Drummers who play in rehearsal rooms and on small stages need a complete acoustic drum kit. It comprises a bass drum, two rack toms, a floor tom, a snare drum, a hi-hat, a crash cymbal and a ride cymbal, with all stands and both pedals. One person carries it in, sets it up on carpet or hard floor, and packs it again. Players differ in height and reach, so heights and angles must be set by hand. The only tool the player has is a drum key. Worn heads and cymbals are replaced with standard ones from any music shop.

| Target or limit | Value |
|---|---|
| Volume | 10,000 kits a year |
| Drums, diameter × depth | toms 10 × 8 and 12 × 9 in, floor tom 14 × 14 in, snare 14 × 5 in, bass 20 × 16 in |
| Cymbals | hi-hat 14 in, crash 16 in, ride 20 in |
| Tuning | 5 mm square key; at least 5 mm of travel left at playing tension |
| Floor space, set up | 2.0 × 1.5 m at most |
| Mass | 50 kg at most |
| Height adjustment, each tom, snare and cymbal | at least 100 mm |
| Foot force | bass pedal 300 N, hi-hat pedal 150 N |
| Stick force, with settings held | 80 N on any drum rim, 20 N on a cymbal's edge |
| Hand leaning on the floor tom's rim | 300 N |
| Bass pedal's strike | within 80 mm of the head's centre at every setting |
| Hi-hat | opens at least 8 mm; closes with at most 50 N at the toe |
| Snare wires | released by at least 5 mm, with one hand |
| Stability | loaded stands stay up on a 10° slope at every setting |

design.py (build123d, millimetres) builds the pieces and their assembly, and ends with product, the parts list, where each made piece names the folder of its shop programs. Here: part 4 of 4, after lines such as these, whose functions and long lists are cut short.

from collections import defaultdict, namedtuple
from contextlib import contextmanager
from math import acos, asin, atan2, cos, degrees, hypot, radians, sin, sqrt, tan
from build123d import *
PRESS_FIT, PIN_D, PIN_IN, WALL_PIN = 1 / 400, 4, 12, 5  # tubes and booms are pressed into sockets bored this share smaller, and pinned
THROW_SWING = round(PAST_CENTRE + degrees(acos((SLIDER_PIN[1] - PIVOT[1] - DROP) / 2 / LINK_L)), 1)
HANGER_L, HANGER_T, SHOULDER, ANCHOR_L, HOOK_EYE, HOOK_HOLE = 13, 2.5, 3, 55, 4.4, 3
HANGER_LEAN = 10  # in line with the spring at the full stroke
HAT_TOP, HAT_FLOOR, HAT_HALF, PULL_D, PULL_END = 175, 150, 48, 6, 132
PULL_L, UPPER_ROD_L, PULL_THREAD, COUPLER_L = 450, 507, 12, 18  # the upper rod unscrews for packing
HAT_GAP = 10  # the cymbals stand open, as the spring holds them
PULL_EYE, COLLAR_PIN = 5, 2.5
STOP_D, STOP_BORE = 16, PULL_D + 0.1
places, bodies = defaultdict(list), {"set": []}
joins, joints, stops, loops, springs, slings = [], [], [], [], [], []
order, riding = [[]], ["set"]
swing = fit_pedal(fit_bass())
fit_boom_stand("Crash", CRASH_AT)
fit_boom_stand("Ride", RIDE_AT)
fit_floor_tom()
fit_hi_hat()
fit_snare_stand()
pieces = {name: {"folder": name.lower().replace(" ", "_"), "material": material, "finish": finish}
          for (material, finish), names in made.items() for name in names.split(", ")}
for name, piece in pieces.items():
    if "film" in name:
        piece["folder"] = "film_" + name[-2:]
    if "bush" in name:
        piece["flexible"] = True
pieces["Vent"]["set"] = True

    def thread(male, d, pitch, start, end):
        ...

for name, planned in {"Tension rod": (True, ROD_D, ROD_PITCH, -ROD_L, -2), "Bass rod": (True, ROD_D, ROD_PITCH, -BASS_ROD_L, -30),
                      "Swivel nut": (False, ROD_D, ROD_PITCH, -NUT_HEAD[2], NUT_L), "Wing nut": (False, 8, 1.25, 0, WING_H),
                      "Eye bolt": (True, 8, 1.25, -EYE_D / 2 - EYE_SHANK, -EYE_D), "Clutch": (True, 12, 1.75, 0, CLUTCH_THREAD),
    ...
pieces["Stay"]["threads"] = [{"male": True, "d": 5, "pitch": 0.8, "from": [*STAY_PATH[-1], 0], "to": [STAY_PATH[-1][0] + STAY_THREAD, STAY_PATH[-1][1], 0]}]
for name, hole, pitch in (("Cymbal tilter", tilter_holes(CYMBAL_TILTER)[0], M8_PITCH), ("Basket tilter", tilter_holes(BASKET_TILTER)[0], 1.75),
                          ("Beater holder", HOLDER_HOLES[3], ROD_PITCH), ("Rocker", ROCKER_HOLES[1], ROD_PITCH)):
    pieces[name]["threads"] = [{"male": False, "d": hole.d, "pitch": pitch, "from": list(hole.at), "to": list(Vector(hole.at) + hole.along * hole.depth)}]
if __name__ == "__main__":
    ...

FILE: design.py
    standard = {"Mount screw": "ISO7045 M5x10", "Base screw": "ISO7380 M5x10", "Jaw screw": "ISO7380 M6x35",
                "Set screw": "ISO4026 M5x5", "Collar screw": "ISO4026 M8x10", "Wing stud": "ROD M8x35",
                "Cymbal stem": "ROD M8x95", "Basket screw": "ROD M12x120", "Trim rod": "ROD M5x105", "Washer": "ISO7089 M6",
                "Tilter washer": "ISO7089 M8", "Lock nut": "ISO7040 M5", "Jaw nut": "ISO7040 M6", "Thin nut": "ISO4035 M6",
                "Cap screw": "ISO7380 M8x35", "Cap stud": "ROD M8x55", "Buffer screw": "ISO7380 M6x10", "Seat screw": "TAPPING 2.9x9.5", "Seat nut": "ISO4035 M8",
                "Spur nut": "ISO4032 M10", "Spur lock nut": "ISO4035 M10", "Jam nut": "ISO4035 M5", "Spring nut": "DIN466 M6",
                "Leg rivet": "RIVET 5x10", "Short rivet": "RIVET 5x8", "Pivot rivet": "RIVET 4x19", "Link rivet": "RIVET 3x7.2",
                "Chain rivet": "RIVET 3x10.7", "Hinge pin": "ISO2338 5x16", "Shaft clip": "DIN6799 8", "Bearing inner": "BEARING 6800",
                "Bearing outer": "BEARING 6800", "Pad": "FOOT 20x4", "Hat foot": "FOOT 12x3"}
    pieces |= {name: {"bought": size} for name, size in standard.items()}
    for name, size, finish, planned in (("Lug screw", "pan head screw M4x12 with captive 12 mm washer and locking patch", "zinc steel", (4, 0.7, 0, -12)),
                                        ("Shell screw", "pan head screw M5x14 with captive 14 mm washer and locking patch", "zinc steel", (5, 0.8, 0, -14)),
                                        ("Tilt screw", "knurled thumb screw M5x25", "blackened steel", (5, 0.8, 0, -25)),
                                        ("Strap screw", "drum key screw M4x10 with 5 mm square head", "chrome", (4, 0.7, 0, -10)),
                                        ("Carrier screw", "drum key screw M4x16 with 5 mm square head", "chrome", (4, 0.7, 0, -16)),
                                        ("Spring pin", "shoulder screw 6x3 M5", "zinc steel", (5, 0.8, 0, -9.5)),
                                        ("Spring anchor", "spring anchor with cross hole M6x55", "zinc steel", (6, 1, -12, -ANCHOR_L))):
        pieces[name] = {"bought": size, "finish": finish, "material": "steel", "threads": thread(True, *planned)}
    for name, size in {"Collar pin": f"{COLLAR_PIN}x{STOP_D}", **{f"Roll pin {length}": f"{PIN_D}x{length}" for length in (WALL_PIN, 22, 28, 32)}}.items():
        pieces[name] = {"bought": f"spring pin ISO 8752 {size}", "finish": "steel", "material": "spring steel"}
    pieces["Rod coupler"] = {"bought": "coupling nut DIN 6334 M6x18", "finish": "zinc steel", "material": "steel", "threads": thread(False, PULL_D, 1, 0, COUPLER_L)}
    for inch in (10, 12, 14, 20):
        pieces[f"Potting {inch}"] = {"bought": f"epoxy potting resin, fill for a {inch} in head", "finish": "#c9c4b4 plastic", "material": "epoxy"}
    for name in ("Cam chain", "Pedal chain"):
        pieces[name] = {"bought": "roller chain 06B-1, 13 links", "finish": "blackened steel", "material": "steel"}
    pieces["Hat chain"] = {"bought": "roller chain 06B-1, 5 links", "finish": "steel", "material": "steel"}
    pieces["Buffer"] = {"bought": "rubber buffer 20x30, M6 female", "finish": "black rubber", "material": "rubber", "threads": thread(False, 6, 1, 0, -8)}
    pieces["Tube plug"] = {"bought": "finned rubber plug for tube 25.4 x 1.2", "finish": "black rubber", "material": "rubber"}
    pieces["Snare side head"] = {"bought": "snare side drumhead 14 in, 4 mil", "finish": "clear", "material": "PET", "grams": 110}
    wires = "snare wire set 14 in, 20 strands, with two straps"
    pieces["Snare wires"] = {"bought": wires, "finish": "chrome", "material": "steel", "grams": 70}

    pieces["Throw strap"] = {"bought": wires, "finish": "black fabric", "material": "fabric", "flexible": True}

    kick, chick = {"beater": swing, "spring hanger": swing + HANGER_LEAN}, {"hi-hat": HAT_GAP}

    bar = [step for moves in (kick, chick, kick, kick | chick)
           for step in ({"move": moves, "seconds": 0.25}, {"move": dict.fromkeys(moves, 0), "seconds": 0.3})]
    setting = [{"move": {"throw-off": THROW_SWING, "crash boom": 70, "ride height": 80}, "seconds": 0.9},
               {"move": {"throw-off": 0, "crash boom": 0, "ride height": 0}, "seconds": 0.9}]
    # Both feet; a hand that leans on the floor tom; sticks on the rack toms, the snare and the cymbals
    played = {"Footboard-1": 300, "Footboard-2": 150, "Hoop 14-1": 300, "Hoop 10-1": 80, "Hoop 12-1": 80, "Hoop 14-3": 80, "Crash cymbal-1": 20, "Ride cymbal-1": 20}
    product = {
        "name": "Five-piece drum kit", "yearly": 10000, "pieces": pieces,
        "bodies": bodies, "joins": joins, "joints": joints, "stops": stops, "loops": loops, "springs": springs, "slings": slings, "order": order[0],
        "show": bar + setting + bar,
        "carries": [{"on": [copy], "newtons": newtons} for copy, newtons in played.items()],
        "spec": {"grams": 44500, "loads": [{"joint": "bass pedal", "newtons": 300}, {"joint": "hat pedal", "newtons": 150}]},
    }
